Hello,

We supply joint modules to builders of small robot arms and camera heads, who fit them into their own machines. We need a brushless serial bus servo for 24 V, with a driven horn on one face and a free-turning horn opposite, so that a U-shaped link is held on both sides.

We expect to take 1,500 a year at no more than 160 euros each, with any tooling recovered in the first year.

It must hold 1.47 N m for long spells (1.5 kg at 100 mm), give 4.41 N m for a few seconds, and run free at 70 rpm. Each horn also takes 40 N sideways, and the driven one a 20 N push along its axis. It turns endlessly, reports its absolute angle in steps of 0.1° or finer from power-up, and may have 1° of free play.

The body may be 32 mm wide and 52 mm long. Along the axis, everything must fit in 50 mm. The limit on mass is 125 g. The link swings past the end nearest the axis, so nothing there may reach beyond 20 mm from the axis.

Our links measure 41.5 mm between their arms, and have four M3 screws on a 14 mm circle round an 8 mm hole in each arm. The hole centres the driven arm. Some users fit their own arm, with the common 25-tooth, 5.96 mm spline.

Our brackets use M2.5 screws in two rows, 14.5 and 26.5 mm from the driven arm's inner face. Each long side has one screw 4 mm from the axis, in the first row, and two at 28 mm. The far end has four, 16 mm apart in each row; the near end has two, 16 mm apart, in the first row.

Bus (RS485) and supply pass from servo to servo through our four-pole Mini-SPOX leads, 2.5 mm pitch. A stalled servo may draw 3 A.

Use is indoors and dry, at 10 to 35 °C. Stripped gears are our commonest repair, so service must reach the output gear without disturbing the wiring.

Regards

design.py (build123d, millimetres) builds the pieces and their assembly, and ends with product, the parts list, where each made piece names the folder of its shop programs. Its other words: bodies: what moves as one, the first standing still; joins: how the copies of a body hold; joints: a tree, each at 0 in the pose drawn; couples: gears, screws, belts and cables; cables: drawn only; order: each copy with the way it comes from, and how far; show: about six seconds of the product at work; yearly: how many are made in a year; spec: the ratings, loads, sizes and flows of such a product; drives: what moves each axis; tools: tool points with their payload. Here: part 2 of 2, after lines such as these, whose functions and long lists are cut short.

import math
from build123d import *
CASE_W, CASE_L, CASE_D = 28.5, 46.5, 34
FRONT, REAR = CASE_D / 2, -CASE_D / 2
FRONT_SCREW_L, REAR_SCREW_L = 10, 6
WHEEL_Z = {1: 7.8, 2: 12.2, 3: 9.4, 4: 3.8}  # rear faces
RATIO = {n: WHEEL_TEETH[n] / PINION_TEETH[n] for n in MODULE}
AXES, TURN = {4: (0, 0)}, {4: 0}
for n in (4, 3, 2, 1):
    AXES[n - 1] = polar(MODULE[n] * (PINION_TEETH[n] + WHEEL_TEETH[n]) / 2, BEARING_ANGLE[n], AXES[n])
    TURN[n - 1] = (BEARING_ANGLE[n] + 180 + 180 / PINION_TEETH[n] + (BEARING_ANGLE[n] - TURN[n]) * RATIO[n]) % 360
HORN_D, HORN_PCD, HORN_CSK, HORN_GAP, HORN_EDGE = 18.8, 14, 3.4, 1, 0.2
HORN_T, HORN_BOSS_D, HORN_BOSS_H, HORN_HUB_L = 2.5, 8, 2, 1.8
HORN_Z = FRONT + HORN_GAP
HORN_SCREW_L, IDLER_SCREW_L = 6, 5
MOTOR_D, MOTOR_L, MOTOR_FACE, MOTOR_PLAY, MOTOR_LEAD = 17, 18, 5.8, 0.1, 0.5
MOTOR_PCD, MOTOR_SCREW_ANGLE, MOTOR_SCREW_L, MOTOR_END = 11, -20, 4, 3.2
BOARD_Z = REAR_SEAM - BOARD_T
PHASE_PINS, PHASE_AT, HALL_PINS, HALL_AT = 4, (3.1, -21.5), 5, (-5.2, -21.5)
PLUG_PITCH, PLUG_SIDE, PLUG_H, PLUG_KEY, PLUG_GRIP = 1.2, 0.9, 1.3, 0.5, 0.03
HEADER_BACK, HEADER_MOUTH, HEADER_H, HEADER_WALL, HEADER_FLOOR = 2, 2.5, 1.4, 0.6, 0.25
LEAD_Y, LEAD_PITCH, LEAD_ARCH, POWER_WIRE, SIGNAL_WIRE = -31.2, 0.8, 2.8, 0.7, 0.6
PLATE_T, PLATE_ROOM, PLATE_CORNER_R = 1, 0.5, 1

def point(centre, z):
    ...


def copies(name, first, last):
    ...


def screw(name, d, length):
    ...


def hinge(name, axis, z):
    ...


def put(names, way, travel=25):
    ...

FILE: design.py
def motor_leads():
    """From the motor's rear cap, in an arch over the board's end, into the plugs: five to the Hall sensors, three phases, and the thermistor's."""
    ends = [(x + (k - (pins - 1) / 2) * PLUG_PITCH, y - HEADER_MOUTH + HEADER_WALL) for pins, (x, y) in ((HALL_PINS, HALL_AT), (PHASE_PINS, PHASE_AT)) for k in range(pins)]
    wires = [(SIGNAL_WIRE, c) for c in ("grey", "white", "blue", "green", "orange")] + [(POWER_WIRE, c) for c in ("black", "red", "yellow")] + [(SIGNAL_WIRE, "brown")]
    cap, leads = MOTOR_FACE - MOTOR_L, []
    for k, (end, (d, colour)) in enumerate(zip(ends, wires)):
        x = AXES[0][0] + (k - (len(ends) - 1) / 2) * LEAD_PITCH
        aside = end[0] - x
        leads.append({"d": d, "finish": f"{colour} plastic", "through": [
            ["case", point((x, LEAD_Y), cap), BACKWARD],
            ["case", point((x + aside / 2, LEAD_Y + LEAD_ARCH), cap - LEAD_ARCH), [round(-aside / 6, 3), 0, 1]],
            ["case", point(end, BOARD_Z - HEADER_FLOOR - PLUG_H / 2), [0, 0, 1]]]})
    return leads


FORWARD, BACKWARD = [0, 1, 0], [0, -1, 0]
RATED_ARM = 100
CASE_ALLOY, HORN_ALLOY, GEAR_STEEL = "aluminium 6061-T6", "aluminium 7075-T6", "case-hardening steel 16MnCr5"
ANODISED = "black anodised"
MOTOR = "brushless coreless motor 17 x 18, shaft 2 with a flat, 24 V, 7 ohm, 0.12 mH, 24700 rpm, 18 mN m at 2.3 A, with Hall sensors and a 10k NTC at the winding"
FRONT_BEARING, REAR_BEARING = "ball bearing 686, open, 6 x 13 x 3.5", "ball bearing 686ZZ, 6 x 13 x 5"
SOCKET = "right-angle header Molex 5268-04A, 4 pins, 3 A, tails cropped after soldering"

product = {
    "name": "Brushless serial bus servo, 24 V, 45 kg cm",
    "yearly": 1500,
    "pieces": {
        "Middle case": {"folder": "middle_case", "material": CASE_ALLOY, "finish": ANODISED},
        "Front cover": {"folder": "front_cover", "material": CASE_ALLOY, "finish": ANODISED},
        "Rear cover": {"folder": "rear_cover", "material": CASE_ALLOY, "finish": ANODISED},
        "Motor pinion": {"folder": "motor_pinion", "material": GEAR_STEEL, "finish": "steel"},
        "First spindle": {"folder": "first_spindle", "material": GEAR_STEEL, "finish": "steel"},
        "Second spindle": {"folder": "second_spindle", "material": GEAR_STEEL, "finish": "steel"},
        "Third spindle": {"folder": "third_spindle", "material": GEAR_STEEL, "finish": "steel"},
        "First wheel": {"folder": "first_wheel", "material": GEAR_STEEL, "finish": "steel"},
        "Second wheel": {"folder": "second_wheel", "material": GEAR_STEEL, "finish": "steel"},
        "Third wheel": {"folder": "third_wheel", "material": GEAR_STEEL, "finish": "steel"},
        "Output shaft": {"folder": "output_shaft", "material": GEAR_STEEL, "finish": "steel"},
        "Small bush": {"folder": "small_bush", "material": "phosphor bronze", "finish": "bronze"},
        "Large bush": {"folder": "large_bush", "material": "phosphor bronze", "finish": "bronze"},
        "Nosed bush": {"folder": "nosed_bush", "material": "phosphor bronze", "finish": "bronze"},
        "Idler bush": {"folder": "idler_bush", "material": "phosphor bronze", "finish": "bronze"},
        "Output horn": {"folder": "output_horn", "material": HORN_ALLOY, "finish": "aluminium"},
        "Idler horn": {"folder": "idler_horn", "material": HORN_ALLOY, "finish": "aluminium"},
        "Idler ring": {"folder": "idler_ring", "material": "stainless steel 303", "finish": "stainless steel"},
        "Magnet holder": {"folder": "magnet_holder", "material": "brass C360", "finish": "brass"},
        "Board": {"folder": "board", "material": "FR4", "finish": "green plastic"},
        "Insulating film": {"folder": "insulating_film", "material": "PET", "finish": "#c8862a plastic"},
        "Motor insulator": {"folder": "motor_insulator", "material": "PET", "finish": "#c8862a plastic"},
        "Cover plate": {"folder": "cover_plate", "material": "polycarbonate", "finish": "black plastic"},
        "Side plate": {"folder": "side_plate", "material": "polycarbonate", "finish": "black plastic"},
        "End plate": {"folder": "end_plate", "material": "polycarbonate", "finish": "black plastic"},
        "Motor stator": {"bought": MOTOR, "material": "steel", "finish": "steel", "grams": 15.5,
                         "threads": [{"male": False, "d": 2, "pitch": 0.4, "from": [s * MOTOR_PCD / 2, 0, 0], "to": [s * MOTOR_PCD / 2, 0, -MOTOR_END]} for s in (1, -1)]},
        "Motor rotor": {"bought": MOTOR, "material": "steel", "finish": "nickel", "grams": 5.5},
        "Front bearing inner ring": {"bought": FRONT_BEARING, "material": "bearing steel", "finish": "steel", "grams": 0.5},
        "Front bearing outer ring": {"bought": FRONT_BEARING, "material": "bearing steel", "finish": "steel", "grams": 1.4},
        "Rear bearing inner ring": {"bought": REAR_BEARING, "material": "bearing steel", "finish": "steel", "grams": 0.7},
        "Rear bearing outer ring": {"bought": REAR_BEARING, "material": "bearing steel", "finish": "steel", "grams": 2},
        "Bus socket": {"bought": SOCKET, "material": "PA6", "finish": "#e6dcbc plastic", "grams": 0.25},
        "Socket pin": {"bought": SOCKET, "material": "brass", "finish": "tin", "grams": 0.03},
        "Phase socket": {"bought": "board socket Molex Pico-EZmate 78171-0004, 4 pins, 2.5 A", "material": "LCP with brass contacts", "finish": "black plastic", "grams": 0.05},
        "Hall socket": {"bought": "board socket Molex Pico-EZmate 78171-0005, 5 pins", "material": "LCP with brass contacts", "finish": "black plastic", "grams": 0.06},
        "Phase plug": {"bought": "keyed plug Molex Pico-EZmate 78172-0004, 4 pins, 2.5 A, crimped on the motor's leads", "material": "PBT", "finish": "white plastic", "grams": 0.05},
        "Hall plug": {"bought": "keyed plug Molex Pico-EZmate 78172-0005, 5 pins, crimped on the motor's leads", "material": "PBT", "finish": "white plastic", "grams": 0.06},
        "Magnet": {"bought": "disc magnet 5 x 3, NdFeB N35H, magnetised across its diameter", "material": "NdFeB", "finish": "nickel", "grams": 0.44},
        "Dowel": {"bought": "hardened dowel pin 2 m6 x 6, steel, ISO 8734", "material": "hardened steel, 60 HRC", "finish": "ground steel", "grams": 0.15},
        "Shim": {"bought": "shim ring 6 x 8 x 0.2, steel", "material": "steel", "finish": "steel", "grams": 0.03},
        "Thrust washer": {"bought": "shim ring 8 x 10 x 0.2, steel", "material": "steel", "finish": "steel", "grams": 0.04},
        # The cover screws are ISO 4762 in all but their socket, which takes a 2 mm key; the standard ones fit as well.
        "Front screw": screw("socket cap screw M2 x 10, head 3.8, 2 mm key", 2, FRONT_SCREW_L),
        "Rear screw": screw("socket cap screw M2 x 6, head 3.8, 2 mm key", 2, REAR_SCREW_L),
        "Horn screw": screw("cross-recessed pan head screw M3 x 6, small head 5, with locking patch", 3, HORN_SCREW_L),
        "Idler screw": screw("cross-recessed pan head screw M3 x 5, small head 5, with locking patch", 3, IDLER_SCREW_L),
        "Fifth screw": {"bought": "ISO4762 M1.6x10", "finish": "nickel"},
        "Motor screw": {"bought": "ISO10642 M2x4"},
        "Board screw": {"bought": "ISO7045 M1.6x4"},
    },
    "bodies": {
        "case": ["Middle case-1"],
        "output": ["Output shaft-1", "Front bearing inner ring-1", "Rear bearing inner ring-1", "Shim-1", "Output horn-1", "Horn screw-1", "Magnet holder-1", "Magnet-1"],
        "third gear": ["Third spindle-1", "Third wheel-1"],
        "second gear": ["Second spindle-1", "Second wheel-1"],
        "first gear": ["First spindle-1", "First wheel-1"],
        "rotor": ["Motor rotor-1", "Motor pinion-1"],
        "idler": ["Idler horn-1", "Idler bush-1"],
    },
    # Glue is retaining compound on pinion, holder and magnet, and the films' and plates' own adhesive.
    # Teeth, bushes, front bearing and idler get a PAO-lithium grease with MoS2, for a friction of 0.12 at most.
    # Heat-sink paste fills the gap round the motor's can, and cover, motor and board screws get threadlocker. None of the three is listed
    "joins": [
        *[[c, "Middle case-1", "press"] for c in (*copies("Small bush", 1, 2), "Large bush-1", "Rear bearing outer ring-1", *copies("Dowel", 1, 2))],
        *[[c, "Front cover-1", "press"] for c in (*copies("Small bush", 3, 4), "Nosed bush-1", "Front bearing outer ring-1")],
        *[[f"{n} wheel-1", f"{n} spindle-1", how] for n in ("First", "Second", "Third") for how in ("press", "weld")],
        ["Output horn-1", "Output shaft-1", "press"],
        ["Idler bush-1", "Idler horn-1", "press"],
        ["Motor pinion-1", "Motor rotor-1", "glue"],
        ["Magnet holder-1", "Output shaft-1", "glue"],
        ["Magnet-1", "Magnet holder-1", "glue"],
        ["Motor insulator-1", "Motor stator-1", "glue"],
        ["Insulating film-1", "Rear cover-1", "glue"],
        ["Cover plate-1", "Front cover-1", "glue"],
        ["Cover plate-2", "Rear cover-1", "glue"],
        *[[c, "Middle case-1", "glue"] for c in (*copies("Side plate", 1, 2), *copies("End plate", 1, 2))],
        *[[c, "Board-1", "solder"] for c in (*copies("Socket pin", 1, 8), "Phase socket-1", "Hall socket-1")],
        *[[f"{n} plug-1", f"{n} socket-1", "press"] for n in ("Phase", "Hall")],
    ],
    "joints": [hinge("output", 4, HORN_Z), hinge("third gear", 3, WHEEL_Z[3]), hinge("second gear", 2, WHEEL_Z[2]),
               hinge("first gear", 1, WHEEL_Z[1]), hinge("rotor", 0, MOTOR_FACE), hinge("idler", 4, REAR - HORN_GAP)],
    "couples": [
        {"follows": "third gear", "drive": "output", "ratio": -RATIO[4], "between": ["Third spindle-1", "Output shaft-1"]},
        {"follows": "second gear", "drive": "third gear", "ratio": -RATIO[3], "between": ["Second spindle-1", "Third wheel-1"]},
        {"follows": "first gear", "drive": "second gear", "ratio": -RATIO[2], "between": ["First spindle-1", "Second wheel-1"]},
        {"follows": "rotor", "drive": "first gear", "ratio": -RATIO[1], "between": ["Motor pinion-1", "First wheel-1"]},
    ],
    # 18 mN m x 352.8 x 0.7 gives the stall torque; 24700 rpm / 352.8 gives 70 rpm.
    "drives": [{"joint": "output", "by": ["Motor stator-1", "Motor rotor-1"], "rated": 1.47, "peak": 4.41, "speed": 420, "brake": False}],
    "tools": [{"on": "Output horn-1", "at": point((RATED_ARM, 0), HORN_Z + HORN_T), "payload_kg": 1.5}],
    # Rails: 24 V (12 to 24), 2.3 A at stall, from either bus socket and passed on to the other;
    #   3.3 V, 60 mA for logic and sensors, from the converter U2.
    # Motor: bridge U5 (40 V, 8 A, with gate drive and current amplifiers), three phase leads to J3. It switches at 100 kHz, so the winding's
    #   0.12 mH smooth the current to a ripple of 0.5 A at most, and holding the rated torque puts 4.2 W into it.
    #   Its own current limit ends any pulse at 2.5 A, which is a mean of 2.3 A at stall, and the most that the bus gives in a reversal.
    # Winding's thermistor: one lead to J3, and the Hall sensors' ground; the controller U1 cuts the drive at 110 C there, or at 80 C by its own sensor.
    # Hall sensors: five leads to J4 and U1. Output angle: U3 on the board, under the magnet. Bus: RS485 transceiver U4.
    # There is no brake, fan or stop button: an emergency stop cuts the 24 V outside.
    "cables": motor_leads(),
    # The bus sockets' tails are cropped while the board is built aside. The motor's leads stand clear of its end as it goes in, and are plugged in after it.
    "order": [
        {"put": ["Middle case-1"]},
        put([*copies("Small bush", 1, 2), "Large bush-1", *copies("Dowel", 1, 2)], FORWARD),
        put(["Rear bearing outer ring-1", "Rear bearing inner ring-1"], FORWARD),
        {"group": "motor", "steps": [{"put": ["Motor stator-1", "Motor rotor-1"]}, put("Motor pinion-1", FORWARD), put("Motor insulator-1", BACKWARD)]},
        put("@motor", BACKWARD, 30),
        put(copies("Motor screw", 1, 2), FORWARD),
        {"group": "output", "steps": [{"put": ["Output shaft-1"]}, put("Magnet holder-1", BACKWARD), put("Magnet-1", BACKWARD), put("Shim-1", BACKWARD)]},
        put("@output", FORWARD, 30),
        {"group": "first gear", "steps": [{"put": ["First spindle-1"]}, put("First wheel-1", BACKWARD)]},
        put("@first gear", FORWARD),
        {"group": "third gear", "steps": [{"put": ["Third spindle-1"]}, put("Third wheel-1", FORWARD)]},
        put("@third gear", FORWARD),
        {"group": "second gear", "steps": [{"put": ["Second spindle-1"]}, put("Second wheel-1", FORWARD)]},
        put("@second gear", FORWARD),
        {"group": "front", "steps": [{"put": ["Front cover-1"]}, put([*copies("Small bush", 3, 4), "Nosed bush-1"], BACKWARD),
                                     put(["Front bearing outer ring-1", "Front bearing inner ring-1"], BACKWARD),
                                     put("Cover plate-1", FORWARD)]},
        put("@front", FORWARD),
        put([*copies("Front screw", 1, 4), "Fifth screw-1"], FORWARD),
        {"group": "board", "steps": [{"put": ["Board-1"]}, put(["Phase socket-1", "Hall socket-1"], BACKWARD),
                                     put(["Bus socket-1", *copies("Socket pin", 1, 4)], FORWARD),
                                     put(["Bus socket-2", *copies("Socket pin", 5, 8)], FORWARD)]},
        put("@board", BACKWARD),
        put(copies("Board screw", 1, 3), BACKWARD),
        put(["Phase plug-1", "Hall plug-1"], BACKWARD, 5),
        {"group": "rear", "steps": [{"put": ["Rear cover-1"]}, put("Insulating film-1", FORWARD), put("Cover plate-2", BACKWARD)]},
        put("@rear", BACKWARD),
        put(copies("Rear screw", 1, 4), BACKWARD),
        {"group": "idler horn", "steps": [{"put": ["Idler horn-1"]}, put("Idler bush-1", FORWARD)]},
        {"group": "idler", "steps": [{"put": ["Idler ring-1"]}, put("@idler horn", FORWARD), put("Thrust washer-1", FORWARD)]},
        put("@idler", BACKWARD),
        put("Idler screw-1", BACKWARD),
        put("Output horn-1", FORWARD),
        put("Horn screw-1", FORWARD),
        put("Side plate-1", [-1, 0, 0]),
        put("Side plate-2", [1, 0, 0]),
        put("End plate-1", [0, 0, 1]),
        put("End plate-2", [0, 0, -1]),
    ],
    "show": [{"move": {"output": 45, "idler": 45}, "seconds": 1}, {"move": {"output": -150, "idler": -150}, "seconds": 1.5},
             {"move": {"output": 210, "idler": 210}, "seconds": 2, "steady": True}, {"move": {"output": 0, "idler": 0}, "seconds": 1.5}],
    "spec": {"size": [CASE_W + 2 * PLATE_T, None, CASE_L + 2 * PLATE_T], "grams": 120, "volts": 24, "watts": 55,
             "mates": [["Output horn-1", "PCD 14"], ["Idler horn-1", "PCD 14"]],
             "loads": [{"joint": "output", "newton_metres": 4.41}, {"on": "Output horn-1", "newtons": 40, "way": [0, 0, -1]},
                       {"on": "Idler horn-1", "newtons": 40, "way": [0, 0, -1]}, {"on": "Output horn-1", "newtons": 20, "way": BACKWARD}]},
}
